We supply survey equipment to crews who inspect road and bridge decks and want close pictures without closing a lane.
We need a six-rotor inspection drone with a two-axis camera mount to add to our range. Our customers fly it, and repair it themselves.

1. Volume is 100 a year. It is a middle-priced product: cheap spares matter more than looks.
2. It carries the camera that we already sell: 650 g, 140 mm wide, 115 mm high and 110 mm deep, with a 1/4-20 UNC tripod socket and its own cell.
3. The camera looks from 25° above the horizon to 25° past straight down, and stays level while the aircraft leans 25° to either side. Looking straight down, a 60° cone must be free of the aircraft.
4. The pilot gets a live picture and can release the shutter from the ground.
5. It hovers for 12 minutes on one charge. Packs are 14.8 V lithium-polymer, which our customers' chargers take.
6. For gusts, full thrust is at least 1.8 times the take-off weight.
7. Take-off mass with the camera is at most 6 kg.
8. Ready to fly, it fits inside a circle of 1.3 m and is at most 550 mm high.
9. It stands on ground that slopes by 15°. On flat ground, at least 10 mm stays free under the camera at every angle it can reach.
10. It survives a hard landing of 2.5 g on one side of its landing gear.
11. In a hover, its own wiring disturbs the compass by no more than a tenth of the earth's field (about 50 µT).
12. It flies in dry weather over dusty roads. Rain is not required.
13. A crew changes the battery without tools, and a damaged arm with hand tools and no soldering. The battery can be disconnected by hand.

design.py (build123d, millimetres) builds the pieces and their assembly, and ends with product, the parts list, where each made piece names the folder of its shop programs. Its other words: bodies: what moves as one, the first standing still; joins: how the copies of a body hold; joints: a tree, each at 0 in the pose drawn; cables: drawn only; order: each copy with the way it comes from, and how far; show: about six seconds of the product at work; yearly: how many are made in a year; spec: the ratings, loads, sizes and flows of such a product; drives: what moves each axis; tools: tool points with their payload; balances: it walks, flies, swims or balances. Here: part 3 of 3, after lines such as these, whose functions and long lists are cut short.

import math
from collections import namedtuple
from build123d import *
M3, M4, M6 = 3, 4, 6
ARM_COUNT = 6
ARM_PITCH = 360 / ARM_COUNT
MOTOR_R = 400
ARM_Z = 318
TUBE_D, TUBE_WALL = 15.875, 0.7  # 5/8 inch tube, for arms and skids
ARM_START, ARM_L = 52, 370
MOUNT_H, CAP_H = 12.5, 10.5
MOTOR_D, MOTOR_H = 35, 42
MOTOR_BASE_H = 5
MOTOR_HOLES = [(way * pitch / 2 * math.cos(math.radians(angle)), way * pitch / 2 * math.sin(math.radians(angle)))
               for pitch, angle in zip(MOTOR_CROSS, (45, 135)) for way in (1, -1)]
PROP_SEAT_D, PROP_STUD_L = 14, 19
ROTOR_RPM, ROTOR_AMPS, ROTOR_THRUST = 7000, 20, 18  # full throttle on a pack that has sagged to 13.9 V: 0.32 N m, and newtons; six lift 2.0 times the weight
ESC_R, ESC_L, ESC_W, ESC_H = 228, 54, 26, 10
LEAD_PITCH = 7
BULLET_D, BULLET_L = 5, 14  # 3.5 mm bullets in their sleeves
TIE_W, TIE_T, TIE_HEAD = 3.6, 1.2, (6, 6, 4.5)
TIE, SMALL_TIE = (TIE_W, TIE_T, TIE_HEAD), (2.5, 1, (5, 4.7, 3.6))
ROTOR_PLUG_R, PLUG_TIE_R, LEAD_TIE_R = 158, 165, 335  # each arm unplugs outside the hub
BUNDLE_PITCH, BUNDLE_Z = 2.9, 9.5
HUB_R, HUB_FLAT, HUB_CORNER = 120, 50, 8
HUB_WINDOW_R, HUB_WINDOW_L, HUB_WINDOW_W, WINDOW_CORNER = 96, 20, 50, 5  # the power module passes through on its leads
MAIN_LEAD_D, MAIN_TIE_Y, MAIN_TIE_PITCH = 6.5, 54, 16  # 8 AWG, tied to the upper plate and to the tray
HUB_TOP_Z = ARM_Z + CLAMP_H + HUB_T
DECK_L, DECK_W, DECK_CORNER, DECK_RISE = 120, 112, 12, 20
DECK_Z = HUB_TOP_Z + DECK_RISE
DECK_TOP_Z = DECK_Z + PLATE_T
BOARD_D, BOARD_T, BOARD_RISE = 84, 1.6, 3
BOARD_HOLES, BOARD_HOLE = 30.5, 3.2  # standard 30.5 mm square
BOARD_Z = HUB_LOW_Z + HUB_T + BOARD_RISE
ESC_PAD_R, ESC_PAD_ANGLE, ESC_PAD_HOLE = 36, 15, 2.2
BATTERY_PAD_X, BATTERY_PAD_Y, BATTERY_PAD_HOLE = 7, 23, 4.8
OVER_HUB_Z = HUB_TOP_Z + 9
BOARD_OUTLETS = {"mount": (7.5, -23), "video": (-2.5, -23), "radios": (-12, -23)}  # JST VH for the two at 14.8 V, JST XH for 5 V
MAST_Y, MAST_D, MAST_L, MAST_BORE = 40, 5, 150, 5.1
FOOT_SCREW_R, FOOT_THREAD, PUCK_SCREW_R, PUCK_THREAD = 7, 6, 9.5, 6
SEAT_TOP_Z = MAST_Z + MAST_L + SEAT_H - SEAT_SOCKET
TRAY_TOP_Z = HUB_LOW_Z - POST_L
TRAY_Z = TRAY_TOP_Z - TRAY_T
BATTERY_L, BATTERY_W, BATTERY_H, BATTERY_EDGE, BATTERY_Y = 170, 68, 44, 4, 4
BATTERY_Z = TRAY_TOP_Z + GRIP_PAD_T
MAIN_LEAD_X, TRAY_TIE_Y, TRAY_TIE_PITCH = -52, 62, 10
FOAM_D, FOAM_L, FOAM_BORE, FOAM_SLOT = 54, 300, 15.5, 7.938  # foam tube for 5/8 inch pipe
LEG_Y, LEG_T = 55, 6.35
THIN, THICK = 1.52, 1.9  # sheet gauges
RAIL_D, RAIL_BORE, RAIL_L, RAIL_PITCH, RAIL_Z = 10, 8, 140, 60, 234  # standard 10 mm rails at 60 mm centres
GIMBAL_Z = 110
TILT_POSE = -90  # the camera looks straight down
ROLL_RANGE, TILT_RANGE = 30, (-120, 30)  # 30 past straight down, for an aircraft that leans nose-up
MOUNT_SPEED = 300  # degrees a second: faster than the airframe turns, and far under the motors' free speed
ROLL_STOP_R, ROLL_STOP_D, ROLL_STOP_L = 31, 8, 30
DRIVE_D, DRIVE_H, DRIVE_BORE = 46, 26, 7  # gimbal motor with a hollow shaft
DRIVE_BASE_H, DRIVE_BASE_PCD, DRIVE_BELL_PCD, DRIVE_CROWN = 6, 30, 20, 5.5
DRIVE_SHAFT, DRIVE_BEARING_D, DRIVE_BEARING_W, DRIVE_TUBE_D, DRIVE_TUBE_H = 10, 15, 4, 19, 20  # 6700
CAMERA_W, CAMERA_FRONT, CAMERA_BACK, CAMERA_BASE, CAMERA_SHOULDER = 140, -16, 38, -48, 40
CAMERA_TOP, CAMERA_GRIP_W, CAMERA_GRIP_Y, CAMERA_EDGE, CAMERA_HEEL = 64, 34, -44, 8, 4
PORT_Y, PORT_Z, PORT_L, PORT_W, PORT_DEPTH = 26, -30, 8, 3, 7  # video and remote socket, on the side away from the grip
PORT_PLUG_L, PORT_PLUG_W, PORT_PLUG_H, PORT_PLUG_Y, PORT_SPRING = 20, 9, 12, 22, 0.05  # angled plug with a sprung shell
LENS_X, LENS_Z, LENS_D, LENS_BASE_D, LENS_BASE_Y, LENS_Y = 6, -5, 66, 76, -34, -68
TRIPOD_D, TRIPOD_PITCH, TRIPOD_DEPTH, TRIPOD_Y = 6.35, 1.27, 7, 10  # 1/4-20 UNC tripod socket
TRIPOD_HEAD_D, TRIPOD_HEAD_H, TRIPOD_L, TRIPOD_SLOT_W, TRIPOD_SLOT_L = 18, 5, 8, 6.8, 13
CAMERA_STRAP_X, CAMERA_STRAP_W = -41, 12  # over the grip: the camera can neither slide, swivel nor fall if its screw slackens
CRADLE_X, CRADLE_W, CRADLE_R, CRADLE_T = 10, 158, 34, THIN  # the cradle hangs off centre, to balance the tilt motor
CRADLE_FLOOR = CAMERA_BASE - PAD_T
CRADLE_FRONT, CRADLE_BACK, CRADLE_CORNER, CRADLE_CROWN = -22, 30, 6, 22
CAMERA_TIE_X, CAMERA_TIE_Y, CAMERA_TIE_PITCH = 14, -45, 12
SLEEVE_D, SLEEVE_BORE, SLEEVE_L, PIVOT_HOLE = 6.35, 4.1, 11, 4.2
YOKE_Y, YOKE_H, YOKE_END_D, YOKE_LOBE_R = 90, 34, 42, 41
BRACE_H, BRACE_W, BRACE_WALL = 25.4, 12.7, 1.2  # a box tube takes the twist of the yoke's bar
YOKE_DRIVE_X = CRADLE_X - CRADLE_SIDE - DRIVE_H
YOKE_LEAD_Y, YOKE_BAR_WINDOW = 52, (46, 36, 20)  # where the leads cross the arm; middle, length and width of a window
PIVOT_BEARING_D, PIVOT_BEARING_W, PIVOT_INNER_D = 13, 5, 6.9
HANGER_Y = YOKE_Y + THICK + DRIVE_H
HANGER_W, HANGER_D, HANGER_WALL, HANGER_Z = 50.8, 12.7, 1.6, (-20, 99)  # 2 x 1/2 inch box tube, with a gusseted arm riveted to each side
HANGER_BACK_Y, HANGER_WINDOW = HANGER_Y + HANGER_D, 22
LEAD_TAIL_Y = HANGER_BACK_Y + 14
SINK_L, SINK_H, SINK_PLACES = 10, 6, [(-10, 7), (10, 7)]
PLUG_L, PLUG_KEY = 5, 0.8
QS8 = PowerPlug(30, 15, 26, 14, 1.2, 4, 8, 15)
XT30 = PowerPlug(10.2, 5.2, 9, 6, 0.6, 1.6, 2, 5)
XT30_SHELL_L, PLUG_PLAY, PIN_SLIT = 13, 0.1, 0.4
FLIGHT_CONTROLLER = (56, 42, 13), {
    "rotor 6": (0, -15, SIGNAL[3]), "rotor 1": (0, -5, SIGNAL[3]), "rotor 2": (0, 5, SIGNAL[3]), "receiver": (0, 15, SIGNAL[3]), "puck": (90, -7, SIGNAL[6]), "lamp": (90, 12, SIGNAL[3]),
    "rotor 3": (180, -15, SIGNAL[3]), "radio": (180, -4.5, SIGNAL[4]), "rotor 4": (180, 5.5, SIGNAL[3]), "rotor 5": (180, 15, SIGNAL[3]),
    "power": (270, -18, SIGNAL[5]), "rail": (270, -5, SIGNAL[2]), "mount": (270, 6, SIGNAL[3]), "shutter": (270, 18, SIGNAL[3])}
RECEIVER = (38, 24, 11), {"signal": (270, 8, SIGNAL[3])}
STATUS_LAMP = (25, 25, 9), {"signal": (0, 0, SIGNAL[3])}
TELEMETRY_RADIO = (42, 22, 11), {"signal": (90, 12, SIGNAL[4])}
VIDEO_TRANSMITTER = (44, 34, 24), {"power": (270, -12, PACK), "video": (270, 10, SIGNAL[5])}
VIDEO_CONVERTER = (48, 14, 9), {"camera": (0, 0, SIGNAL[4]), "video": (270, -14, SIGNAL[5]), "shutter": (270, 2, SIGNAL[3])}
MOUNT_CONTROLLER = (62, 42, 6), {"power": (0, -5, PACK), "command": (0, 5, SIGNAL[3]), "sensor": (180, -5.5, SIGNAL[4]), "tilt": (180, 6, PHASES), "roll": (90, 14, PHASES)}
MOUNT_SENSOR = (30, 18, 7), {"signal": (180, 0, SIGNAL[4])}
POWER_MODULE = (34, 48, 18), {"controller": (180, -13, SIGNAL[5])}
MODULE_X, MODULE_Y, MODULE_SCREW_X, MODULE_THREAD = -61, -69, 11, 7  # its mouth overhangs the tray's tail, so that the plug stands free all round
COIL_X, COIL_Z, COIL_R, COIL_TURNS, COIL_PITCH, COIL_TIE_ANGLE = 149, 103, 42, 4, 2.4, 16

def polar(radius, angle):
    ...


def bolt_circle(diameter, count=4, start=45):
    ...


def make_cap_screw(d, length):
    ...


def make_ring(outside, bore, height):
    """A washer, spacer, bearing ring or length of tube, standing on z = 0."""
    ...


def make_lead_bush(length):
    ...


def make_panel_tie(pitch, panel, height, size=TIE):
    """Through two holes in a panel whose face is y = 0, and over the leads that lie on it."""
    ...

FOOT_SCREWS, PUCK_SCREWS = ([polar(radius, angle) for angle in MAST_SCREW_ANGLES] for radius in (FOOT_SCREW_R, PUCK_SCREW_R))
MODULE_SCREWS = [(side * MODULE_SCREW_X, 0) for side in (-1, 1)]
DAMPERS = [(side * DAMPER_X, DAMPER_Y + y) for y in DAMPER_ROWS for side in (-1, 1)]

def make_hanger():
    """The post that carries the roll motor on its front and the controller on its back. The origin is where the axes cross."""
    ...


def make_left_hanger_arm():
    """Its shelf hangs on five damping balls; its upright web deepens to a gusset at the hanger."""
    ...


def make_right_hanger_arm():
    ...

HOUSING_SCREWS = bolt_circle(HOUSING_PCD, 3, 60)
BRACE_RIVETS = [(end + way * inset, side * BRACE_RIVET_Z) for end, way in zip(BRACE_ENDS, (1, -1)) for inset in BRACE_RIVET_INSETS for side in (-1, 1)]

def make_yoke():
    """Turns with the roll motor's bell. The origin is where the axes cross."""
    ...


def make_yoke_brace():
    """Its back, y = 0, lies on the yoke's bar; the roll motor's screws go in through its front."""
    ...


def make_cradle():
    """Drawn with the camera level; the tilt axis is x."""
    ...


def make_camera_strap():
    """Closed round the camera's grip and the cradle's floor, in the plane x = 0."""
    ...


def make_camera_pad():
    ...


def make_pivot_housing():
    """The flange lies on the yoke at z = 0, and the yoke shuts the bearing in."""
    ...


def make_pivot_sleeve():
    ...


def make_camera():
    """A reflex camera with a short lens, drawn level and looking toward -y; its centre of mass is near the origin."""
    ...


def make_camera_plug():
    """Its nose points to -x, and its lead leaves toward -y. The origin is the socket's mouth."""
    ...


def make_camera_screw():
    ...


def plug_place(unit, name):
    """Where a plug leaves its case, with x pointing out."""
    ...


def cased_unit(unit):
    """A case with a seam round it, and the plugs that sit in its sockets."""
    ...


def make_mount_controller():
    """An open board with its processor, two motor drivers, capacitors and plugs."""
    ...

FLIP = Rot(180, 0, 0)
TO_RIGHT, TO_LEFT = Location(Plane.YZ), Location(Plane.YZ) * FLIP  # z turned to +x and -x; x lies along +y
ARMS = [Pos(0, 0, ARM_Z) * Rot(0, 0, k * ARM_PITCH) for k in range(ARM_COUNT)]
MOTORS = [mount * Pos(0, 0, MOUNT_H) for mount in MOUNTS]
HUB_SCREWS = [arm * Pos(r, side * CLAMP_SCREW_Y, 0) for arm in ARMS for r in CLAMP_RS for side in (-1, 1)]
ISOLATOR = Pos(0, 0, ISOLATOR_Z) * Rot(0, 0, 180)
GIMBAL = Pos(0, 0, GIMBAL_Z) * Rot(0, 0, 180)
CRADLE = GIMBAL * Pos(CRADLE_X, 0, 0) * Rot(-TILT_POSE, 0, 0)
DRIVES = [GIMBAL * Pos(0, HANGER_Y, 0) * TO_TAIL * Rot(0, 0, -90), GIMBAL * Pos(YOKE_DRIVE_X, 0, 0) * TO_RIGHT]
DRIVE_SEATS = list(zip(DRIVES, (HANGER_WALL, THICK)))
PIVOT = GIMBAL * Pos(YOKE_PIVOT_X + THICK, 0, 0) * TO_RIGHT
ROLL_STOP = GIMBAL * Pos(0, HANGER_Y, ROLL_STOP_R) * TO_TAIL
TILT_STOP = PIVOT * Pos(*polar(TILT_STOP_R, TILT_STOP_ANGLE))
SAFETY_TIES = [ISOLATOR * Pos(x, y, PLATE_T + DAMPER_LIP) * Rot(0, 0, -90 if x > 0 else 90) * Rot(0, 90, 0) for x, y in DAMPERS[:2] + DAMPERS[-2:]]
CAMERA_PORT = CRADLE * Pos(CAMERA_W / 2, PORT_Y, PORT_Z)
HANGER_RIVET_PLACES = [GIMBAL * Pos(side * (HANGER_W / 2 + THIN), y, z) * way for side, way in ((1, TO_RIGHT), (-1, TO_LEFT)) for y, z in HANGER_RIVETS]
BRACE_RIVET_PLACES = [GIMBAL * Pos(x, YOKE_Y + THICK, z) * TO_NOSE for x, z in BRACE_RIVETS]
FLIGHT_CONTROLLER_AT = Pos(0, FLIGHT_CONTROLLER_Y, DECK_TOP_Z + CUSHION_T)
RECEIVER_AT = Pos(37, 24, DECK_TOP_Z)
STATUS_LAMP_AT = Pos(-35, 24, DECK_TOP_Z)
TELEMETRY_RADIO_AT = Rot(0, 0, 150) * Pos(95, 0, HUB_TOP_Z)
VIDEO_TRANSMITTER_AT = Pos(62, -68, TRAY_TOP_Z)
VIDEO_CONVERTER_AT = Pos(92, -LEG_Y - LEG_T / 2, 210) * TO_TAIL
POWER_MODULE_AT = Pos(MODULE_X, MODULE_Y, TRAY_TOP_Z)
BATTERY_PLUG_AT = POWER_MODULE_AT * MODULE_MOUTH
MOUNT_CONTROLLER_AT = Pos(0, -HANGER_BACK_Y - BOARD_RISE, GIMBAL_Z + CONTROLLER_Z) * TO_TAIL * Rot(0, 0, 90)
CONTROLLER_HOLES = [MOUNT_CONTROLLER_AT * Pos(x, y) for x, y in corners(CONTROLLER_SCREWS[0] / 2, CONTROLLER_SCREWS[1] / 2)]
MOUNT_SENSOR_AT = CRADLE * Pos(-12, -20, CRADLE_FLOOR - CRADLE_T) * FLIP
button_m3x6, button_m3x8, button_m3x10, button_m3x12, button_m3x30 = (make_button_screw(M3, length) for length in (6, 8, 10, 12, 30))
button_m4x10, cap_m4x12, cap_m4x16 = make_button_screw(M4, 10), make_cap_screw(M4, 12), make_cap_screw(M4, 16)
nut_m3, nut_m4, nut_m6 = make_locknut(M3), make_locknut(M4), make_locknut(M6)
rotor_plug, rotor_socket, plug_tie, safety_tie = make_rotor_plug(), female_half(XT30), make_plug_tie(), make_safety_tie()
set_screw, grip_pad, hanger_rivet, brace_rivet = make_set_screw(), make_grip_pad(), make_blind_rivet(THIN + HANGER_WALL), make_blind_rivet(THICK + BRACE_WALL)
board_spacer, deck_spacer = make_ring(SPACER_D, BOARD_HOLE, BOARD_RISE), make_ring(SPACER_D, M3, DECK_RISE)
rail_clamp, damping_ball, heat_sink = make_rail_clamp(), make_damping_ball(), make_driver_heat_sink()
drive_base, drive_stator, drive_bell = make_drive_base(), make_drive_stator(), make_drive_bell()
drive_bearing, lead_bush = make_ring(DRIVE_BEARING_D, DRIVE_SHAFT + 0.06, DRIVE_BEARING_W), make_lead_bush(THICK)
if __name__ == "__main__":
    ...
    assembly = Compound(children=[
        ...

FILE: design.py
        *[ISOLATOR * Pos(x, y) * damping_ball for x, y in DAMPERS],  # Damping ball
        *[place * safety_tie for place in SAFETY_TIES],  # Safety tie
        GIMBAL * make_hanger(),  # Hanger-1
        GIMBAL * make_left_hanger_arm(),  # Left hanger arm-1
        GIMBAL * make_right_hanger_arm(),  # Right hanger arm-1
        *[place * hanger_rivet for place in HANGER_RIVET_PLACES],  # Hanger rivet
        MOUNT_CONTROLLER_AT * make_mount_controller(),  # Mount controller-1
        *[MOUNT_CONTROLLER_AT * Pos(x, y, BOARD_T + 1) * heat_sink for x, y in SINK_PLACES],  # Driver heat sink
        *[place * FLIP * board_spacer for place in CONTROLLER_HOLES],  # Board spacer
        *[place * FLIP * Pos(0, 0, BOARD_RISE + HANGER_WALL) * button_m3x12 for place in CONTROLLER_HOLES],  # Board screw
        *[place * Pos(0, 0, BOARD_T) * nut_m3 for place in CONTROLLER_HOLES],  # Board nut
        *[place * drive_base for place in DRIVES],  # Drive base
        *[place * drive_stator for place in DRIVES],  # Drive stator
        *[place * Pos(0, 0, z) * drive_bearing for place in DRIVES for z in (1, DRIVE_TUBE_H - DRIVE_BEARING_W)],  # Drive bearing
        *[place * drive_bell for place in DRIVES],  # Drive bell
        *[place * Pos(x, y, -wall) * FLIP * button_m3x6 for place, wall in DRIVE_SEATS for x, y in bolt_circle(DRIVE_BASE_PCD)],  # Drive base screw
        *[DRIVES[0] * Pos(x, y, DRIVE_H + THICK + BRACE_WALL) * button_m3x8 for x, y in bolt_circle(DRIVE_BELL_PCD)],  # Yoke screw
        *[DRIVES[1] * Pos(x, y, DRIVE_H + CRADLE_T) * button_m3x6 for x, y in bolt_circle(DRIVE_BELL_PCD)],  # Cradle screw
        *[GIMBAL * Pos(YOKE_DRIVE_X - THICK, y, 0) * TO_LEFT * lead_bush for y in (0, YOKE_LEAD_Y)],  # Lead bush
        DRIVES[1] * Pos(0, 0, DRIVE_H + CRADLE_T) * make_lead_bush(CRADLE_T),  # Short lead bush-1
        DRIVES[0] * Pos(0, 0, -HANGER_D) * FLIP * make_lead_bush(HANGER_D),  # Hanger lead sleeve-1
        DRIVES[0] * Pos(0, 0, DRIVE_H + THICK + BRACE_W) * make_lead_bush(THICK + BRACE_W),  # Yoke lead sleeve-1
        ROLL_STOP * make_ring(ROLL_STOP_D, M4, ROLL_STOP_L),  # Roll stop-1
        ROLL_STOP * Pos(0, 0, -HANGER_WALL) * FLIP * button_m4x10,  # Roll stop screw-1
        TILT_STOP * cap_m4x16,  # Tilt stop screw-1
        TILT_STOP * FLIP * Pos(0, 0, THICK) * nut_m4,  # Stop nut-1
        GIMBAL * make_yoke(),  # Yoke-1
        GIMBAL * Pos(0, YOKE_Y, 0) * make_yoke_brace(),  # Yoke brace-1
        *[place * brace_rivet for place in BRACE_RIVET_PLACES],  # Brace rivet
        PIVOT * make_pivot_housing(),  # Pivot housing-1
        *[PIVOT * Pos(x, y, -THICK) * FLIP * button_m3x8 for x, y in HOUSING_SCREWS],  # Housing screw
        PIVOT * make_ring(PIVOT_BEARING_D, PIVOT_INNER_D + 0.1, PIVOT_BEARING_W),  # Pivot bearing outer ring-1
        PIVOT * make_ring(PIVOT_INNER_D, M4, PIVOT_BEARING_W),  # Pivot bearing inner ring-1
        PIVOT * FLIP * make_pivot_sleeve(),  # Pivot sleeve-1
        PIVOT * Pos(0, 0, PIVOT_BEARING_W) * make_cap_screw(M4, 25),  # Pivot screw-1
        PIVOT * FLIP * Pos(0, 0, SLEEVE_L + CRADLE_T) * nut_m4,  # Pivot nut-1
        CRADLE * make_cradle(),  # Cradle-1
        CRADLE * Pos(LENS_X, TRIPOD_Y, CRADLE_FLOOR) * make_camera_pad(),  # Camera pad-1
        MOUNT_SENSOR_AT * cased_unit(MOUNT_SENSOR),  # Mount sensor-1
        CRADLE * make_camera(),  # Camera-1
        CRADLE * Pos(LENS_X, TRIPOD_Y, CRADLE_FLOOR - CRADLE_T) * FLIP * make_camera_screw(),  # Camera screw-1
        CRADLE * Pos(CAMERA_STRAP_X, 0, 0) * make_camera_strap(),  # Camera strap-1
        CAMERA_PORT * make_camera_plug(),  # Camera plug-1
        CRADLE * Pos(CAMERA_TIE_X, CAMERA_TIE_Y, CRADLE_FLOOR) * TO_RIGHT * make_panel_tie(CAMERA_TIE_PITCH, CRADLE_T, 2.2, SMALL_TIE),  # Camera lead tie-1
    ])


# ---------------------------------------------------------------- wiring

PALE, SUPPLY = "#d8c8b0", ("red", "black")


def at(place, x=0, y=0, z=0):
    return (place * Pos(x, y, z)).position


def plugged(place, unit, name, run):
    """The end of a plug, and a point run further out."""
    return [at(place * plug_place(unit, name), PLUG_L + reach) for reach in (0, run)]


def lead(d, colour, *stretches, sweep=8):
    """A cable along straight runs with rounded corners; each stretch is a body and the corners that move with it. Bends have a radius of up to sweep diameters."""
    bodies = [body for body, points in stretches for _ in points]
    points = [Vector(point) for _, points in stretches for point in points]
    runs = [b - a for a, b in zip(points, points[1:])]
    turns = [0, *(math.tan(math.radians(a.get_angle(b)) / 2) for a, b in zip(runs, runs[1:])), 0]
    room = [run.length / max(before + after, 0.01) for run, before, after in zip(runs, turns, turns[1:])]
    through = [(bodies[0], points[0], runs[0])]
    for k in range(1, len(runs)):
        cut = min(room[k - 1], room[k], sweep * d) * turns[k]
        through += [(bodies[k], points[k] + run.normalized() * way * cut, run) for run, way in ((runs[k - 1], -1), (runs[k], 1))]
    through.append((bodies[-1], points[-1], runs[-1]))
    apart = [now for now, later in zip(through, through[1:]) if (later[1] - now[1]).length > 0.5] + through[-1:]
    return {"d": d, "finish": colour + " rubber", "through": [[body, [round(v, 2) for v in point], [round(v, 3) for v in run.normalized()]] for body, point, run in apart]}


def cores(d, colours, points):
    """Single cores side by side along one way on the frame."""
    points = [Vector(point) for point in points]
    runs = [(b - a).normalized() for a, b in zip(points, points[1:])]
    across, steps = Vector(1, 0.1, 0), []
    for heading in (runs[0], *((a + b).normalized() for a, b in zip(runs, runs[1:])), runs[-1]):
        across = (across - heading * across.dot(heading)).normalized()
        steps.append(across * d)
    return [lead(d, colour, ("frame", [point + step * (n - (len(colours) - 1) / 2) for point, step in zip(points, steps)])) for n, colour in enumerate(colours)]


def arm_leads(k):
    """Supply, signal and phase leads of one rotor. The supply pair rises from the board and parts at the plug on the arm."""
    along = lambda *points: [at(ARMS[k], *point) for point in points]
    inner, outer, middle = ESC_R - ESC_L / 2, ESC_R + ESC_L / 2 + BULLET_L, (TUBE_D + ESC_H) / 2
    socket, plug, pin_y, pin_z = ROTOR_PLUG_R - XT30.grip, ROTOR_PLUG_R + XT30_SHELL_L, XT30.pitch / 2, (TUBE_D + XT30.height) / 2
    board_z, motor_x, motor_z, over_plug = BOARD_Z + BOARD_T - ARM_Z, MOTOR_R - MOTOR_D / 2 - 3, MOUNT_H + 3, TUBE_D / 2 + XT30.height + TIE_T + 1
    supply = [lead(2.8, colour, ("frame", along(*way))) for side, colour in ((1, "red"), (-1, "black")) for pad in [polar(ESC_PAD_R, side * ESC_PAD_ANGLE)] for way in (
        [(*pad, board_z), (*pad, 5), (ARM_START, side * 19.5, 5), (HUB_R + 1, side * 19.5, 5), (socket - 8, side * pin_y, pin_z), (socket, side * pin_y, pin_z)],
        [(plug, side * pin_y, pin_z), (plug + 10, side * pin_y, pin_z), (inner - 10, side * LEAD_PITCH, middle), (inner, side * LEAD_PITCH, middle)])]
    output = plugged(FLIGHT_CONTROLLER_AT, FLIGHT_CONTROLLER, f"rotor {k + 1}", 35)
    past_deck = [(output[1].X, math.copysign(DECK_W / 2, at(MOTORS[k]).Y), DECK_Z)] if k % 3 else []
    signal = lead(1.6, PALE, ("frame", output + past_deck + along((HUB_WINDOW_R, 0, 24), (socket - 8, 4, over_plug), (plug + 8, 4, over_plug), (inner - 10, 0, middle), (inner, 0, middle))))
    phases = [lead(2.6, "black", ("frame", along((outer, side * LEAD_PITCH, middle), (outer + 12, side * LEAD_PITCH, middle), (LEAD_TIE_R - 20, side * BUNDLE_PITCH, BUNDLE_Z),
                                                 (LEAD_TIE_R + 12, side * BUNDLE_PITCH, BUNDLE_Z), (motor_x - 14, side * BUNDLE_PITCH, motor_z), (motor_x, side * BUNDLE_PITCH, motor_z)))) for side in (-1, 0, 1)]
    return [*supply, signal, *phases]


def battery_leads(side, colour):
    """One pole: from the pack to its plug; and from the power module along the tray, up ahead of the battery stop, over the upper plate and straight down into the board."""
    pin, r = at(BATTERY_PLUG_AT, side * QS8.pitch / 2, 0, QS8.grip), MAIN_LEAD_D / 2
    tail, pack_x, pack_z, loop_y = BATTERY_Y - BATTERY_L / 2, -9 - 4 * side, BATTERY_Z + BATTERY_H - 10, pin.Y - 25 + 4 * side
    low, high, nose_y = TRAY_TOP_Z + (2 + side) * r + 0.2, HUB_TOP_Z + r + 0.2, HUB_WINDOW_R + HUB_WINDOW_L / 2 - r - 0.3
    module_y, pad = MODULE_Y + POWER_MODULE[0][1] / 2, (-BATTERY_PAD_X * side, BATTERY_PAD_Y)
    return [lead(MAIN_LEAD_D, colour, ("frame", [(pack_x, tail, pack_z), (pack_x, loop_y, pack_z), (pin.X, loop_y, pin.Z), pin])),
            lead(MAIN_LEAD_D, colour, ("frame", [(MAIN_LEAD_X, module_y, low + 2), (MAIN_LEAD_X, module_y + 20, low + 2), (MAIN_LEAD_X, 20, low), (MAIN_LEAD_X, TRAY_TIE_Y + 6, low),
                                                 (MAIN_LEAD_X, nose_y, low + 3.5), (-r * side, nose_y, low + 3.5), (-r * side, nose_y, high), (-r * side, MAIN_TIE_Y - 6, high), (*pad, high), (*pad, BOARD_Z + BOARD_T)]), sweep=3.1)]


def outlet(name):
    return [(*BOARD_OUTLETS[name], z) for z in (BOARD_Z + BOARD_T, OVER_HUB_Z)]


def in_mount(*points):
    return [at(GIMBAL, *point) for point in points]


def through_roll_shaft(z):
    """From behind the hanger through the roll motor and along the yoke's brace to the tilt motor's arm."""
    bar = YOKE_Y - BRACE_W
    return [("frame", in_mount((0, LEAD_TAIL_Y, z), (0, HANGER_Y - 4, z))), ("yoke", in_mount((0, bar, z), (0, bar - 7, z), (YOKE_DRIVE_X + 30, bar - 3, z)))]


def through_yoke_arm(z):
    return "yoke", in_mount((YOKE_DRIVE_X + 12, YOKE_LEAD_Y, z), (YOKE_DRIVE_X - 14, YOKE_LEAD_Y, z))


def through_tilt_shaft(y, z):
    return [("yoke", in_mount((YOKE_DRIVE_X - 14, y, z), (YOKE_DRIVE_X + 4, y, z))), ("cradle", in_mount((CRADLE_X - CRADLE_W / 2, y, z)))]


def hub_leads():
    """Between flight controller, radios, puck and the board's outlets. They go down through the side windows, and leave the battery's way to the tail free."""
    controller = lambda name, run: plugged(FLIGHT_CONTROLLER_AT, FLIGHT_CONTROLLER, name, run)[::-1]
    mount = lambda name, run: plugged(MOUNT_CONTROLLER_AT, MOUNT_CONTROLLER, name, run)[::-1]
    window = lambda along, *heights: [at(Rot(0, 0, -ARM_PITCH / 2), HUB_WINDOW_R, along, z) for z in heights]
    over_deck, over_transmitter, under_tray = controller("rail", 0)[0].Z, TRAY_TOP_Z + VIDEO_TRANSMITTER[0][2] + 8, TRAY_Z - 14
    module, transmitter = plugged(POWER_MODULE_AT, POWER_MODULE, "controller", 6), plugged(VIDEO_TRANSMITTER_AT, VIDEO_TRANSMITTER, "power", 14)[::-1]
    trigger, tail = plugged(VIDEO_CONVERTER_AT, VIDEO_CONVERTER, "shutter", 9)[::-1], mount("power", 0)[0].Y
    over = lambda point, z: (point.X, point.Y, z)
    return [
        lead(2.4, "black", ("frame", [(3, MAST_Y + 17, SEAT_TOP_Z), (3, MAST_Y + 17, SEAT_TOP_Z - 16), (28, MAST_Y + 16, DECK_TOP_Z + 82), (14, MAST_Y - 6, DECK_TOP_Z + 35), *controller("puck", 14)])),
        lead(1.6, PALE, ("frame", [*plugged(RECEIVER_AT, RECEIVER, "signal", 10), *controller("receiver", 8)])),
        *cores(1.4, (PALE, *SUPPLY), [*plugged(STATUS_LAMP_AT, STATUS_LAMP, "signal", 7), *controller("lamp", 9)]),
        lead(1.6, "red", ("frame", [*plugged(TELEMETRY_RADIO_AT, TELEMETRY_RADIO, "signal", 14), *controller("radio", 46)])),
        lead(1.6, "white", ("frame", [*module, over(module[1], over_deck), *controller("power", 20)])),
        *cores(1.3, SUPPLY, [*outlet("radios"), over(controller("rail", 17)[0], OVER_HUB_Z), *controller("rail", 17)]),
        *cores(1.3, SUPPLY, [*outlet("video"), (14, -34, OVER_HUB_Z), (48, -34, OVER_HUB_Z), *window(0, OVER_HUB_Z, over_transmitter), over(transmitter[0], over_transmitter), *transmitter]),
        *cores(1.3, SUPPLY, [*outlet("mount"), (48, -26, OVER_HUB_Z), *window(8, OVER_HUB_Z, over_transmitter), (62, tail, over_transmitter), (56, tail, under_tray - 6), *mount("power", 17)]),
        lead(1.6, "black", ("frame", [*controller("mount", 26)[::-1], *window(-15, over_deck, over_transmitter + 4), (52, tail, over_transmitter + 4), (48, tail, under_tray), *mount("command", 23)])),
        lead(1.6, "white", ("frame", [*controller("shutter", 17)[::-1], *window(-9, over_deck, over_transmitter + 4), (88, -104, over_transmitter + 4), (trigger[0].X, -104, trigger[0].Z), *trigger])),
    ]

def mount_leads():
    """To the camera mount's motors and sensor, and from the camera's plug to the video transmitter."""
    mount = lambda name, run: plugged(MOUNT_CONTROLLER_AT, MOUNT_CONTROLLER, name, run)
    drive = lambda k, run: [at(DRIVES[k], (DRIVE_D + PLUG_L) / 2 + reach, 0, DRIVE_BASE_H / 2) for reach in (run, 0)]
    in_cradle = lambda *points: [at(CRADLE, *point) for point in points]
    tail, beside_camera, on_floor, coil_y = LEAD_TAIL_Y, CAMERA_W / 2 + 2.5, CRADLE_FLOOR + 1.1, -LEG_Y - LEG_T / 2 - COIL_PITCH
    coil = [(COIL_X + x, coil_y - COIL_PITCH * (COIL_TURNS - 1) * k / (8 * COIL_TURNS), COIL_Z + z)
            for k in range(8 * COIL_TURNS - 2) for x, z in [polar(COIL_R / math.cos(math.pi / 8), 22.5 - 45 * k)]]
    return [
        lead(1.6, "black", ("frame", [*mount("roll", 10), *in_mount((34, HANGER_BACK_Y + 6, -38)), *drive(0, 13)])),
        lead(1.6, "white", ("frame", [*mount("tilt", 10), *in_mount((-4, tail, 14))]), *through_roll_shaft(1.9),
             ("yoke", [*in_mount((YOKE_DRIVE_X + 8, YOKE_LEAD_Y + 4, 4)), *drive(1, 12)])),
        lead(1.6, "black", ("frame", [*mount("sensor", 10), *in_mount((5, tail, 12))]), *through_roll_shaft(-1.9), through_yoke_arm(-1.9), *through_tilt_shaft(1, -1.6),
             ("cradle", [*in_cradle((-beside_camera, -1.6, -1), (-beside_camera, CRADLE_FRONT - 16, -12), (-beside_camera - 1, CRADLE_FRONT - 16, CRADLE_FLOOR - 5.5)), *plugged(MOUNT_SENSOR_AT, MOUNT_SENSOR, "signal", 20)[::-1]])),
        lead(2, "#b9a48c", ("frame", [*plugged(VIDEO_CONVERTER_AT, VIDEO_CONVERTER, "camera", 20), *coil, (118, -tail + 20, 150), *in_mount((-18, tail, 6))]),
             *through_roll_shaft(0), through_yoke_arm(0), *through_tilt_shaft(-1, 1.4),
             ("cradle", in_cradle((-beside_camera, 1.4, 1), (-beside_camera, CAMERA_GRIP_Y - 6, 1), (CAMERA_STRAP_X - 8, CAMERA_GRIP_Y - 6, on_floor + 6), (CAMERA_TIE_X - 14, CAMERA_TIE_Y, on_floor), (CAMERA_TIE_X + 18, CAMERA_TIE_Y, on_floor),
                                  (beside_camera + 2, CRADLE_FRONT - 2, PORT_Z), (beside_camera + 2, PORT_PLUG_Y - PORT_PLUG_L / 2, PORT_Z))), sweep=COIL_R / 2),
        *cores(1.3, ("yellow", *SUPPLY), [*plugged(VIDEO_CONVERTER_AT, VIDEO_CONVERTER, "video", 9), (72, -tail - 6, 190), (0, -tail - 6, 200), (74, -tail + 20, 246),
                                          *plugged(VIDEO_TRANSMITTER_AT, VIDEO_TRANSMITTER, "video", 18)[::-1]]),
    ]


# ---------------------------------------------------------------- product

def copies(name, count, group=0):
    """The names of the group-th set of count copies."""
    return [f"{name}-{group * count + n}" for n in range(1, count + 1)]


def put(names, way, travel=40):
    return {"put": [names] if isinstance(names, str) else names, "from": [round(v, 4) for v in way], "travel": travel}


def tied(names):
    return {"put": names, "in_place": "tied"}


def tapped(points, z0, z1, d=M3, pitch=0.5):
    return [{"male": False, "d": d, "pitch": pitch, "from": [x, y, z0], "to": [x, y, z1]} for x, y in points]


def made(folder, material, finish, **more):
    return {"folder": folder, "material": material, "finish": finish, **more}


def bought(name, material, finish, grams, **more):
    return {"bought": name, "material": material, "finish": finish, "grams": grams, **more}


def motor_unit(kind, k):
    return [f"{kind} base-{k + 1}", f"{kind} stator-{k + 1}", *copies(f"{kind} bearing", 2, k), f"{kind} bell-{k + 1}"]


def clamp_halves(group):
    """The lower twelve, or the upper."""
    return copies("Inner clamp", ARM_COUNT, group) + copies("Outer clamp", ARM_COUNT, group)


def propeller(k):
    return f"{('Clockwise', 'Anticlockwise')[k % 2]} propeller-{k // 2 + 1}"


def arm_steps(k):
    n = k + 1
    return {"group": f"arm {n}", "steps": [
        {"put": [f"Motor mount-{n}"]}, put(copies("Compression limiter", 4, k), DOWN), put(motor_unit("Motor", k), UP), put(copies("Motor screw", 4, k), DOWN), put(f"Arm-{n}", DOWN), put(f"Mount cap-{n}", DOWN),
        put(copies("Mount nut", 4, k), DOWN), put(copies("Mount screw", 4, k), UP, 70), put([f"Speed controller-{n}", f"Rotor plug-{n}"], UP), tied([*copies("Controller tie", 2, k), f"Lead tie-{n}", f"Plug tie-{n}"])]}


def arm_fitting(k):
    """The arm slides into its slack clamps, which carry it; then the cross bolt goes in and the board's lead is plugged on."""
    outward, bolt = Vector(polar(1, k * ARM_PITCH)), len(HUB_SCREWS) + k + 1
    return [put(f"@arm {k + 1}", outward, 80), put(f"Hub screw-{bolt}", DOWN), put(f"Hub nut-{bolt}", UP), put(f"Rotor socket-{k + 1}", -outward, 10)]


UP, DOWN, LEFT, RIGHT, TAIL, NOSE = (0, 0, 1), (0, 0, -1), (-1, 0, 0), (1, 0, 0), (0, -1, 0), (0, 1, 0)
ROTORS = range(ARM_COUNT)
LAMINATE = "G10 laminate"  # glass-epoxy sheet
ALUMINIUM, HARD_ALUMINIUM, SHEET, NYLON = "aluminium 6061-T6", "aluminium 7075-T6", "aluminium 5052-H32", "PA6-GF30"
ORANGE, RED, BLACK = "#e8532e plastic", "#c62a1c plastic", "black anodised"
MOTOR = "brushless outrunner motor 3542, 580 KV, 14.8 V, 300 W, M6 stud"
DRIVE = "brushless gimbal motor 46 x 26, hollow shaft, 14.8 V, 1.2 A"
PIVOT_BEARING = "sealed ball bearing 624-2RS, 4 x 13 x 5"
SCREWS = {"ISO4762 M3x20": ["Rail clamp screw", "Mount screw"], "ISO4762 M3x30": ["Pinch screw"],
          "ISO4762 M4x12": ["Lower post screw"], "ISO4762 M4x16": ["Leg screw", "Tilt stop screw"], "ISO4762 M4x25": ["Pivot screw"],
          "ISO7380 M3x6": ["Foot screw", "Puck screw", "Drive base screw", "Cradle screw"], "ISO7380 M3x8": ["Motor screw", "Deck screw", "Module screw", "Yoke screw", "Housing screw"],
          "ISO7380 M3x10": ["Battery stop screw"], "ISO7380 M3x12": ["Board screw"], "ISO7380 M3x30": ["Hub screw"],
          "ISO7380 M4x10": ["Upper post screw", "Roll stop screw"], "ISO4026 M3x3": ["Mast set screw"], "ISO7089 M6": ["Propeller washer"], "DIN137 M4": ["Post spring washer"],
          "ISO10511 M3": ["Hub nut", "Mount nut", "Board nut", "Pinch nut", "Battery stop nut"], "ISO10511 M4": ["Leg nut", "Pivot nut", "Stop nut"], "ISO7040 M6": ["Propeller nut"]}

product = {
    "name": "Six-rotor inspection drone",
    "yearly": 100,
    "pieces": {
        "Lower hub plate": made("lower_hub_plate", LAMINATE, ORANGE),
        "Upper hub plate": made("upper_hub_plate", LAMINATE, ORANGE),
        "Deck": made("deck", LAMINATE, ORANGE),
        "Battery tray": made("battery_tray", LAMINATE, RED),
        "Leg": made("leg", LAMINATE, RED),
        "Isolator plate": made("isolator_plate", LAMINATE, "black plastic"),
        "Arm": made("arm", ALUMINIUM, BLACK),
        "Inner clamp": made("clamp_half", NYLON, "black plastic"),
        "Outer clamp": made("clamp_half", NYLON, "black plastic"),
        "Motor mount": made("motor_mount", NYLON, "black plastic"),
        "Mount cap": made("mount_cap", NYLON, "black plastic"),
        "Distribution board": made("distribution_board", "FR4", "green"),
        "Controller cushion": made("controller_cushion", "foam", "dark grey foam"),
        "Mast foot": made("mast_foot", ALUMINIUM, BLACK),
        "Mast": made("mast", HARD_ALUMINIUM, BLACK),
        "Puck seat": made("puck_seat", ALUMINIUM, BLACK),
        "Tray post": made("tray_post", ALUMINIUM, "red anodised"),
        "Battery stop": made("battery_stop", SHEET, BLACK),
        "Grip pad": made("grip_pad", "rubber", "black rubber"),
        "Leg beam": made("leg_beam", SHEET, BLACK),
        "Skid tube": made("skid_tube", ALUMINIUM, "red anodised"),
        "Orange foam sleeve": made("foam_sleeve", "foam", "#f47a38 foam"),
        "Green foam sleeve": made("foam_sleeve", "foam", "#b4d682 foam"),
        "Rail clamp": made("rail_clamp", ALUMINIUM, BLACK),
        "Hanger": made("hanger", ALUMINIUM, BLACK),
        "Left hanger arm": made("left_hanger_arm", SHEET, BLACK),
        "Right hanger arm": made("right_hanger_arm", SHEET, BLACK),
        "Yoke brace": made("yoke_brace", ALUMINIUM, BLACK),
        "Yoke": made("yoke", SHEET, BLACK),
        "Cradle": made("cradle", SHEET, "dark grey anodised"),
        "Pivot housing": made("pivot_housing", ALUMINIUM, "aluminium"),
        "Pivot sleeve": made("pivot_sleeve", ALUMINIUM, "aluminium"),
        "Camera pad": made("camera_pad", "rubber", "black rubber"),
        "Motor base": bought(MOTOR, "aluminium", BLACK, 14, threads=tapped(MOTOR_HOLES, 0, MOTOR_BASE_H)),
        "Motor stator": bought(MOTOR, "copper on silicon steel", "copper", 50),
        "Motor bearing": bought(MOTOR, "bearing steel", "steel", 1),
        "Motor bell": bought(MOTOR, "aluminium and steel", "#1a2250 paint", 42, threads=[{"male": True, "d": M6, "pitch": 1, "from": [0, 0, MOTOR_H], "to": [0, 0, MOTOR_H + PROP_STUD_L]}]),
        "Clockwise propeller": bought("propeller 14 x 5.5, clockwise", "glass-filled nylon", "#8a8a8c plastic", 25),
        "Anticlockwise propeller": bought("propeller 14 x 5.5, anticlockwise", "glass-filled nylon", "#8a8a8c plastic", 25),
        "Speed controller": bought("brushless speed controller 30 A, 14.8 V, 3.5 mm bullets", "circuit board in shrink sleeve", "#9c2836 plastic", 32),
        "Rotor plug": bought("XT30 plug, male, 30 A peak", "pa66 and brass", "black plastic", 0.9),
        "Rotor socket": bought("XT30 plug, female, 30 A peak", "pa66 and brass", "black plastic", 1.1),
        "Compression limiter": bought("flanged compression limiter M3, knurled 4.5 x 2.5", "aluminium", "aluminium", 0.1),
        "Controller tie": bought("cable tie 3.6 x 140, nylon, 180 N", "pa66", "black plastic", 0.6, flexible=True),
        "Lead tie": bought("cable tie 3.6 x 140, nylon, 180 N, on leads", "pa66", "black plastic", 0.4, flexible=True),
        "Coil tie": bought("cable tie 3.6 x 140, nylon, 180 N, on a coil", "pa66", "white plastic", 0.4, flexible=True),
        **{name: bought(f"cable tie 3.6 x 140, nylon, 180 N, {where}", "pa66", "black plastic", 0.4, flexible=True) for name, where in (
            ("Plug tie", "on a plug"), ("Hub tie", "through the hub plate"), ("Tray tie", "through the tray"))},
        "Camera lead tie": bought("cable tie 2.5 x 100, nylon, 80 N", "pa66", "black plastic", 0.2, flexible=True),
        "Safety tie": bought("cable tie 2.5 x 160, nylon, 80 N", "pa66", "black plastic", 0.3, flexible=True),
        **{f"{kind} rivet": bought(f"blind rivet 3.2 x 6, dome, aluminium, as set in the {kind.lower()}", "aluminium AlMg3.5", "aluminium", 0.34, set=True) for kind in ("Hanger", "Brace")},
        "Board spacer": bought("round spacer M3 x 3, bore 3.2, outside 6, nylon", "pa66", "white plastic", 0.1),
        "Deck spacer": bought("aluminium round spacer M3 x 20, threaded, outside 6", "aluminium", "aluminium", 1.2, threads=tapped([(0, 0)], 0, DECK_RISE)),
        "Flight controller": bought("flight controller with gyroscopes, accelerometers and barometer, 5 V 1.5 W", "ABS", "#d8452a plastic", 30),
        "Satellite puck": bought("satellite receiver and compass, 5 V 0.3 W", "ASA", "white plastic", 22, threads=tapped(PUCK_SCREWS, 0, PUCK_THREAD)),
        "Receiver": bought("radio-control receiver 2.4 GHz, 5 V 0.3 W", "ABS", "black plastic", 12),
        "Status lamp": bought("status lamp and low-voltage buzzer, 5 V 0.5 W", "PC", "#40202a plastic", 10),
        "Telemetry radio": bought("telemetry radio 915 MHz with aerial, 5 V 0.5 W", "ABS", "#4a3438 plastic", 14),
        "Telemetry aerial": bought("telemetry radio 915 MHz with aerial, 5 V 0.5 W", "TPE", "#2a2024 plastic", 7),
        "Video transmitter": bought("video transmitter 5.8 GHz with aerial, 14.8 V 3 W", "aluminium", "#e4e0e6 paint", 42),
        "Video aerial": bought("video transmitter 5.8 GHz with aerial, 14.8 V 3 W", "TPE", "#3a3060 plastic", 8),
        "Video converter": bought("video converter and shutter trigger, 5 V 0.5 W", "ABS", "white plastic", 9),
        "Power module": bought("power module, 150 A current sensor with male QS8 and 5 V 3 A output", "circuit board in a nylon case", "#a01c18 plastic", 48,
                               threads=tapped(MODULE_SCREWS, 0, MODULE_THREAD)),
        "Battery": bought("lithium-polymer pack 14.8 V 12 Ah 25 C, with balance lead, thermistor and protection", "pouch cells in shrink sleeve", "#8c1c1c plastic", 1130),
        "Battery plug": bought("QS8 anti-spark plug, female, 150 A", "pa66 and brass", "black plastic", 18),
        "Battery strap": bought("hook-and-loop strap 20 x 300", "fabric", "black fabric", 6, flexible=True),
        "Camera strap": bought("hook-and-loop strap 12 x 400", "fabric", "black fabric", 4, flexible=True),
        "Camera plug": bought("angled video and remote plug, four cores", "PVC and brass", "black plastic", 3),
        "Grommet": bought("rubber grommet for a 14 mm hole, bore 9.5, 2 mm panel", "rubber", "black rubber", 1.1),
        "Payload rail": bought("carbon-fibre tube 10 x 8 x 140", "carbon fibre", "black plastic", 6),
        "Damping ball": bought("gimbal damping ball 18 x 14, 400 g", "silicone", "#c8ccd0 rubber", 2.5),
        "Lead bush": bought("rubber cable bush for a 9 mm hole, bore 7, 2 mm panel", "rubber", "black rubber", 0.2),
        "Short lead bush": bought("rubber cable bush for a 9 mm hole, bore 7, 1.5 mm panel", "rubber", "black rubber", 0.2),
        **{f"{kind} lead sleeve": bought(f"flanged rubber cable sleeve for a 9 mm hole, bore 7, cut to the {kind.lower()}", "rubber", "black rubber", 0.5) for kind in ("Hanger", "Yoke")},
        "Roll stop": bought("aluminium round spacer M4 x 30, threaded, outside 8", "aluminium", "aluminium", 3.2, threads=tapped([(0, 0)], 0, ROLL_STOP_L, M4, 0.7)),
        "Mount controller": bought("two-axis gimbal controller board, 14.8 V 3 A", "FR4", "#1a2420 plastic", 16),
        "Driver heat sink": bought("two-axis gimbal controller board, 14.8 V 3 A", "aluminium", "aluminium", 1),
        "Mount sensor": bought("inertial sensor for a gimbal, 5 V 0.1 W", "ABS", "black plastic", 3),
        "Drive base": bought(DRIVE, "aluminium", "#27457c paint", 24, threads=tapped(bolt_circle(DRIVE_BASE_PCD), 0, DRIVE_BASE_H)),
        "Drive stator": bought(DRIVE, "copper on silicon steel", "copper", 48),
        "Drive bearing": bought(DRIVE, "bearing steel", "steel", 1.5),
        "Drive bell": bought(DRIVE, "aluminium and steel", "#27457c paint", 40, threads=tapped(bolt_circle(DRIVE_BELL_PCD), DRIVE_H, DRIVE_H - DRIVE_CROWN)),
        "Pivot bearing outer ring": bought(PIVOT_BEARING, "bearing steel", "steel", 2.1),
        "Pivot bearing inner ring": bought(PIVOT_BEARING, "bearing steel", "steel", 1),
        "Camera": bought("reflex camera with 35 mm lens and its own cell", "PC", "#3c3c40 plastic", 650,
                         threads=tapped([(LENS_X, TRIPOD_Y)], CAMERA_BASE, CAMERA_BASE + TRIPOD_DEPTH, TRIPOD_D, TRIPOD_PITCH)),
        "Camera screw": bought("knurled camera thumb screw 1/4-20 UNC x 8", "aluminium", BLACK, 4,
                               threads=[{"male": True, "d": TRIPOD_D, "pitch": TRIPOD_PITCH, "from": [0, 0, 0], "to": [0, 0, -TRIPOD_L]}]),
        **{name: {"bought": standard} for standard, names in SCREWS.items() for name in names},
    },
    "bodies": {
        "frame": ["Lower hub plate-1"],
        **{f"rotor {k + 1}": [f"Motor bell-{k + 1}", propeller(k), f"Propeller washer-{k + 1}", f"Propeller nut-{k + 1}"] for k in ROTORS},
        "yoke": ["Yoke-1", "Drive bell-1", *motor_unit("Drive", 1)[:-1], *copies("Yoke screw", 4), *copies("Drive base screw", 4, 1), "Pivot housing-1", *copies("Housing screw", 3),
                 "Pivot bearing outer ring-1", "Tilt stop screw-1", "Stop nut-1", "Lead bush-1", "Lead bush-2", "Yoke lead sleeve-1", "Yoke brace-1", *copies("Brace rivet", len(BRACE_RIVETS))],
        "cradle": ["Cradle-1", "Drive bell-2", *copies("Cradle screw", 4), "Pivot bearing inner ring-1", "Pivot sleeve-1", "Pivot screw-1", "Pivot nut-1", "Camera pad-1", "Mount sensor-1", "Camera-1", "Camera screw-1",
                   "Short lead bush-1", "Camera strap-1", "Camera plug-1", "Camera lead tie-1"],
    },
    # Screws that end in a tapped hole go in with medium threadlocker; all others have a locknut. Those of the mast are A4 stainless, for the compass.
    # Hub, mount and pinch screws take 0.3 N m and squeeze the tubes across a gap; motor screws take 0.6 N m on their limiters; propeller nuts take 2 N m over the nut's own drag.
    # The hub screws go in from below, so that only their domed heads face the pack, 8 mm over it.
    "joins": [
        *[[tie, f"{held}-{k + 1}", "tie"] for k in ROTORS for tie in copies("Controller tie", 2, k) for held in ("Arm", "Speed controller")],
        *[[f"{tie}-{k + 1}", f"{held}-{k + 1}", "tie"] for k in ROTORS for tie, held in (("Lead tie", "Arm"), ("Plug tie", "Arm"), ("Plug tie", "Rotor plug"))],
        ["Coil tie-1", "Leg-2", "tie"], ["Hub tie-1", "Upper hub plate-1", "tie"], ["Tray tie-1", "Battery tray-1", "tie"], ["Camera lead tie-1", "Cradle-1", "tie"],
        *[[half, plate, "press"] for group, plate in enumerate(("Lower hub plate-1", "Upper hub plate-1")) for half in clamp_halves(group)],
        *[[limiter, f"Motor mount-{k + 1}", "press"] for k in ROTORS for limiter in copies("Compression limiter", 4, k)],
        *[[strap, held, "tie"] for strap in copies("Battery strap", 2) for held in ("Battery tray-1", "Battery-1")],  # hook and loop that opens by hand
        ["Camera strap-1", "Cradle-1", "tie"], ["Camera strap-1", "Camera-1", "tie"],
        *[[f"Leg-{n + 1}", f"Skid tube-{n % 2 + 1}", "clamp"] for n in range(4)],
        ["Orange foam sleeve-1", "Skid tube-1", "press"], ["Green foam sleeve-1", "Skid tube-2", "press"],
        *[[f"Grommet-{n + 1}", f"Leg beam-{n // 2 + 1}", "snap"] for n in range(4)],
        *[[f"Grommet-{n + 1}", f"Payload rail-{rail}", "press"] for n, rail in enumerate((1, 2, 2, 1))],
        *[[f"Rail clamp-{n + 1}", f"Payload rail-{n % 2 + 1}", "clamp"] for n in range(4)],
        *[[ball, plate, "snap"] for n, ball in enumerate(copies("Damping ball", len(DAMPERS))) for plate in ("Isolator plate-1", ("Right hanger arm-1", "Left hanger arm-1")[n % 2])],
        *[[f"Safety tie-{n}", f"Damping ball-{ball}", "tie"] for n, ball in enumerate((1, 2, len(DAMPERS) - 1, len(DAMPERS)), 1)],
        # Plugs have slit pins or sprung shells, and pull out by hand; they are drawn as they sit
        ["Battery plug-1", "Power module-1", "press"], ["Camera plug-1", "Camera-1", "press"], *[[f"Rotor socket-{k + 1}", f"Rotor plug-{k + 1}", "press"] for k in ROTORS],
        *[[pad, "Battery tray-1", "glue"] for pad in copies("Grip pad", 2)], *[[sink, "Mount controller-1", "glue"] for sink in copies("Driver heat sink", 2)], ["Camera pad-1", "Cradle-1", "glue"],
        ["Hanger lead sleeve-1", "Hanger-1", "glue"], ["Lead bush-1", "Yoke-1", "glue"], ["Short lead bush-1", "Cradle-1", "glue"], ["Lead bush-2", "Yoke-1", "glue"], ["Yoke lead sleeve-1", "Yoke brace-1", "glue"],
        # The rest sit on double-sided tape, which peels off and is not drawn
        *[[cushion, held, "glue"] for cushion in copies("Controller cushion", 4) for held in ("Deck-1", "Flight controller-1")],
        ["Receiver-1", "Deck-1", "glue"], ["Status lamp-1", "Deck-1", "glue"], ["Telemetry radio-1", "Upper hub plate-1", "glue"],
        ["Video transmitter-1", "Battery tray-1", "glue"], ["Video converter-1", "Leg-2", "glue"], ["Mount sensor-1", "Cradle-1", "glue"],
    ],
    "joints": [
        *[{"name": f"rotor {k + 1}", "type": "hinge", "on": "frame", "moves": f"rotor {k + 1}", "at": list(at(MOTORS[k])), "axis": UP} for k in ROTORS],
        {"name": "roll", "type": "hinge", "on": "frame", "moves": "yoke", "at": list(at(DRIVES[0])), "axis": NOSE, "range": [-ROLL_RANGE, ROLL_RANGE]},
        {"name": "tilt", "type": "hinge", "on": "yoke", "moves": "cradle", "at": list(at(CRADLE)), "axis": RIGHT, "range": [limit - TILT_POSE for limit in TILT_RANGE]},
    ],
    "drives": [
        *[{"joint": f"rotor {k + 1}", "by": [f"Motor stator-{k + 1}", f"Motor bell-{k + 1}"], "rated": 0.27, "peak": 0.33, "speed": ROTOR_RPM * 6} for k in ROTORS],
        *[{"joint": joint, "by": [f"Drive stator-{n}", f"Drive bell-{n}"], "rated": 0.2, "peak": 0.35, "speed": MOUNT_SPEED} for n, joint in ((1, "roll"), (2, "tilt"))],
    ],
    "tools": [{"on": "Cradle-1", "at": [0, 0, GIMBAL_Z], "payload_kg": 0.65}],
    "balances": True,
    # 14.8 V, 124 A in bursts at full throttle and 43 A in a hover: battery with its own protection, 150 A QS8 plug (the isolator), power module, 8 AWG to the distribution board.
    #   Board to each 30 A speed controller: a 30 A fuse and a 16 AWG pair with an XT30 plug on the arm, 20 A in bursts and 7 A in a hover. Controller to motor: three 16 AWG phase leads with bullets.
    #   The power module and the six XT30 leads are soldered to the board on the bench, preheated and from its underside; nothing is soldered in the hub.
    # 14.8 V behind a 3 A fuse (JST VH): mount controller, which drives the roll and tilt motors (three pins each) and reads the mount sensor (four pins).
    # 14.8 V behind a 1 A fuse (JST VH): video transmitter, which gives the converter 5 V beside the yellow video core (three of five pins).
    #   The coiled lead carries video, focus, shutter and ground (four pins) to the angled plug in the camera, which has its own cell.
    # 5 V, 3 A from the power module (five pins: 5 V, two grounds, current, voltage): flight controller, and through it status lamp (three pins) and satellite puck (six: supply, serial pair, compass bus).
    # 5 V, 2 A from the board's converter (JST XH, which no 14.8 V socket takes): the flight controller's plug rail, and through it receiver (three pins) and telemetry radio (four).
    # Signals: one three-core lead from the flight controller to each speed controller, to the mount controller and to the converter's shutter input.
    # Stop: the radio's motor cut and the loss-of-signal landing act on all six outputs; there are no brakes.
    # Leads go through the hollow motor shafts with bare contacts, and get their plug housings afterwards.
    "cables": [*[cable for k in ROTORS for cable in arm_leads(k)], *battery_leads(1, "red"), *battery_leads(-1, "black"), *hub_leads(), *mount_leads()],
    "order": [
        {"put": ["Lower hub plate-1"]}, put(clamp_halves(0), UP), put(copies("Tray post", 4), DOWN), put(copies("Post spring washer", 4), UP), put(copies("Upper post screw", 4), UP),
        put(copies("Board screw", 4), DOWN), put(copies("Board spacer", 4), UP), put("Distribution board-1", UP), put(copies("Board nut", 4), UP),
        {"group": "hub lid", "steps": [{"put": ["Upper hub plate-1"]}, put(clamp_halves(1), DOWN), put(copies("Deck spacer", 4), UP), put(copies("Deck screw", 4), DOWN)]},
        put("@hub lid", UP), put(copies("Hub screw", len(HUB_SCREWS)), DOWN), put(copies("Hub nut", len(HUB_SCREWS)), UP),  # a turn slack, until all six arms are in
        *[arm_steps(k) for k in ROTORS], *[step for k in ROTORS for step in arm_fitting(k)], tied(["Hub tie-1"]),
        {"group": "tray", "steps": [
            {"put": ["Battery tray-1"]}, put(["Battery stop-1", *copies("Grip pad", 2)], UP), put(copies("Battery stop screw", 2), UP), put(copies("Battery stop nut", 2), DOWN),
            put(["Video transmitter-1", "Video aerial-1"], UP), put("Power module-1", UP), put(copies("Module screw", 2), DOWN)]},
        put("@tray", DOWN), put(copies("Leg beam", 2), DOWN), put(copies("Lower post screw", 4), DOWN), tied(["Tray tie-1"]),
        *[step for n, way in enumerate((TAIL, NOSE)) for step in (
            put(copies("Grommet", 2, n), way), put(copies("Leg", 2, n), way), put(copies("Leg screw", 4, n), way), put(copies("Leg nut", 4, n), -Vector(way), 15))],
        put(["Orange foam sleeve-1", "Green foam sleeve-1"], DOWN, 60), put(copies("Skid tube", 2), TAIL, FOAM_L),
        *[step for n, way in enumerate((LEFT, RIGHT) * 2) for step in (put(f"Pinch screw-{n + 1}", way), put(f"Pinch nut-{n + 1}", -Vector(way), 15))],
        put("Video converter-1", TAIL), put(["Telemetry radio-1", "Telemetry aerial-1"], UP),
        put(copies("Rail clamp", 4), DOWN), put(copies("Payload rail", 2), TAIL, RAIL_L + 10), put("Isolator plate-1", DOWN), put(copies("Rail clamp screw", 8), DOWN), put(copies("Damping ball", len(DAMPERS)), DOWN),
        {"group": "puck", "steps": [{"put": ["Puck seat-1"]}, put("Satellite puck-1", UP), put(copies("Puck screw", 2), DOWN)]},
        {"group": "deck", "steps": [
            {"put": ["Deck-1"]}, put("Mast foot-1", UP), put(copies("Foot screw", 2), DOWN), put("Mast-1", UP), put("@puck", UP), put(copies("Mast set screw", 2), TAIL),
            put(["Receiver-1", "Status lamp-1"], UP), put(copies("Controller cushion", 4), UP), put("Flight controller-1", UP)]},
        put("@deck", UP), put(copies("Deck screw", 4, 1), UP),
        {"group": "cradle", "steps": [{"put": ["Cradle-1"]}, put("Short lead bush-1", LEFT), put(motor_unit("Drive", 1), RIGHT), put(copies("Cradle screw", 4), LEFT), put("Camera pad-1", NOSE), put("Mount sensor-1", TAIL)]},
        {"group": "pivot", "steps": [{"put": ["Pivot housing-1"]}, put(["Pivot bearing outer ring-1", "Pivot bearing inner ring-1"], RIGHT)]},
        {"group": "hanger", "steps": [
            {"put": ["Hanger-1"]}, put("Left hanger arm-1", LEFT), put(copies("Hanger rivet", 3), LEFT), put("Right hanger arm-1", RIGHT), put(copies("Hanger rivet", 3, 1), RIGHT),
            put("Hanger lead sleeve-1", TAIL), put("Roll stop-1", NOSE), put("Roll stop screw-1", TAIL),
            put(copies("Board screw", 4, 1), NOSE), put(copies("Board spacer", 4, 1), TAIL), put(["Mount controller-1", *copies("Driver heat sink", 2)], TAIL), put(copies("Board nut", 4, 1), TAIL)]},
        {"group": "camera mount", "steps": [
            {"put": ["Yoke-1"]}, put("Yoke brace-1", UP), put(copies("Brace rivet", len(BRACE_RIVETS)), TAIL), put(["Lead bush-1", "Lead bush-2"], RIGHT), put(motor_unit("Drive", 0), TAIL), put(copies("Yoke screw", 4), NOSE),
            put("Yoke lead sleeve-1", NOSE), put("@pivot", LEFT), put(copies("Housing screw", 3), RIGHT), put("Pivot sleeve-1", RIGHT),
            put("@cradle", NOSE, 100), put(copies("Drive base screw", 4, 1), RIGHT), put("Pivot screw-1", LEFT), put("Pivot nut-1", RIGHT), put("Stop nut-1", UP), put("Tilt stop screw-1", LEFT),
            put("@hanger", TAIL), put(copies("Drive base screw", 4), TAIL)]},
        put("@camera mount", DOWN), tied(copies("Safety tie", 4)), tied(["Camera lead tie-1", "Coil tie-1"]), put("Camera-1", NOSE, 130),
        {"put": ["Camera screw-1"], "path": [[0, -12, 0], [0, 0, 50]]}, tied(["Camera strap-1"]), {"put": ["Camera plug-1"], "path": [[-PORT_DEPTH, 0, 0], [0, 0, 40]]},
        put("Battery-1", TAIL, 200), tied(copies("Battery strap", 2)),
        put([propeller(k) for k in ROTORS], UP), put(copies("Propeller washer", 6), UP), put(copies("Propeller nut", 6), UP), put("Battery plug-1", TAIL),
    ],
    "show": [
        {"move": {**{f"rotor {k + 1}": (-1, 1)[k % 2] * 720 * step for k in ROTORS}, "tilt": tilt, "roll": roll}, "seconds": 1.5, "steady": True}
        for step, (tilt, roll) in enumerate(((115, 0), (80, 25), (-25, -25), (0, 0)), 1)
    ],
    "spec": {
        "grams": 5400,
        "size": [None, None, 535], "volts": 14.8, "watts": 640, "run_hours": 0.2,  # in a hover; full throttle takes 1,800 W
        "mates": [["Camera screw-1", "1/4-20"], ["Distribution board-1", f"holes {BOARD_HOLES}"]],
        "loads": [{"on": f"Motor mount-{k + 1}", "newtons": ROTOR_THRUST, "way": UP, "at": list(at(MOTORS[k]))} for k in ROTORS],
    },
}
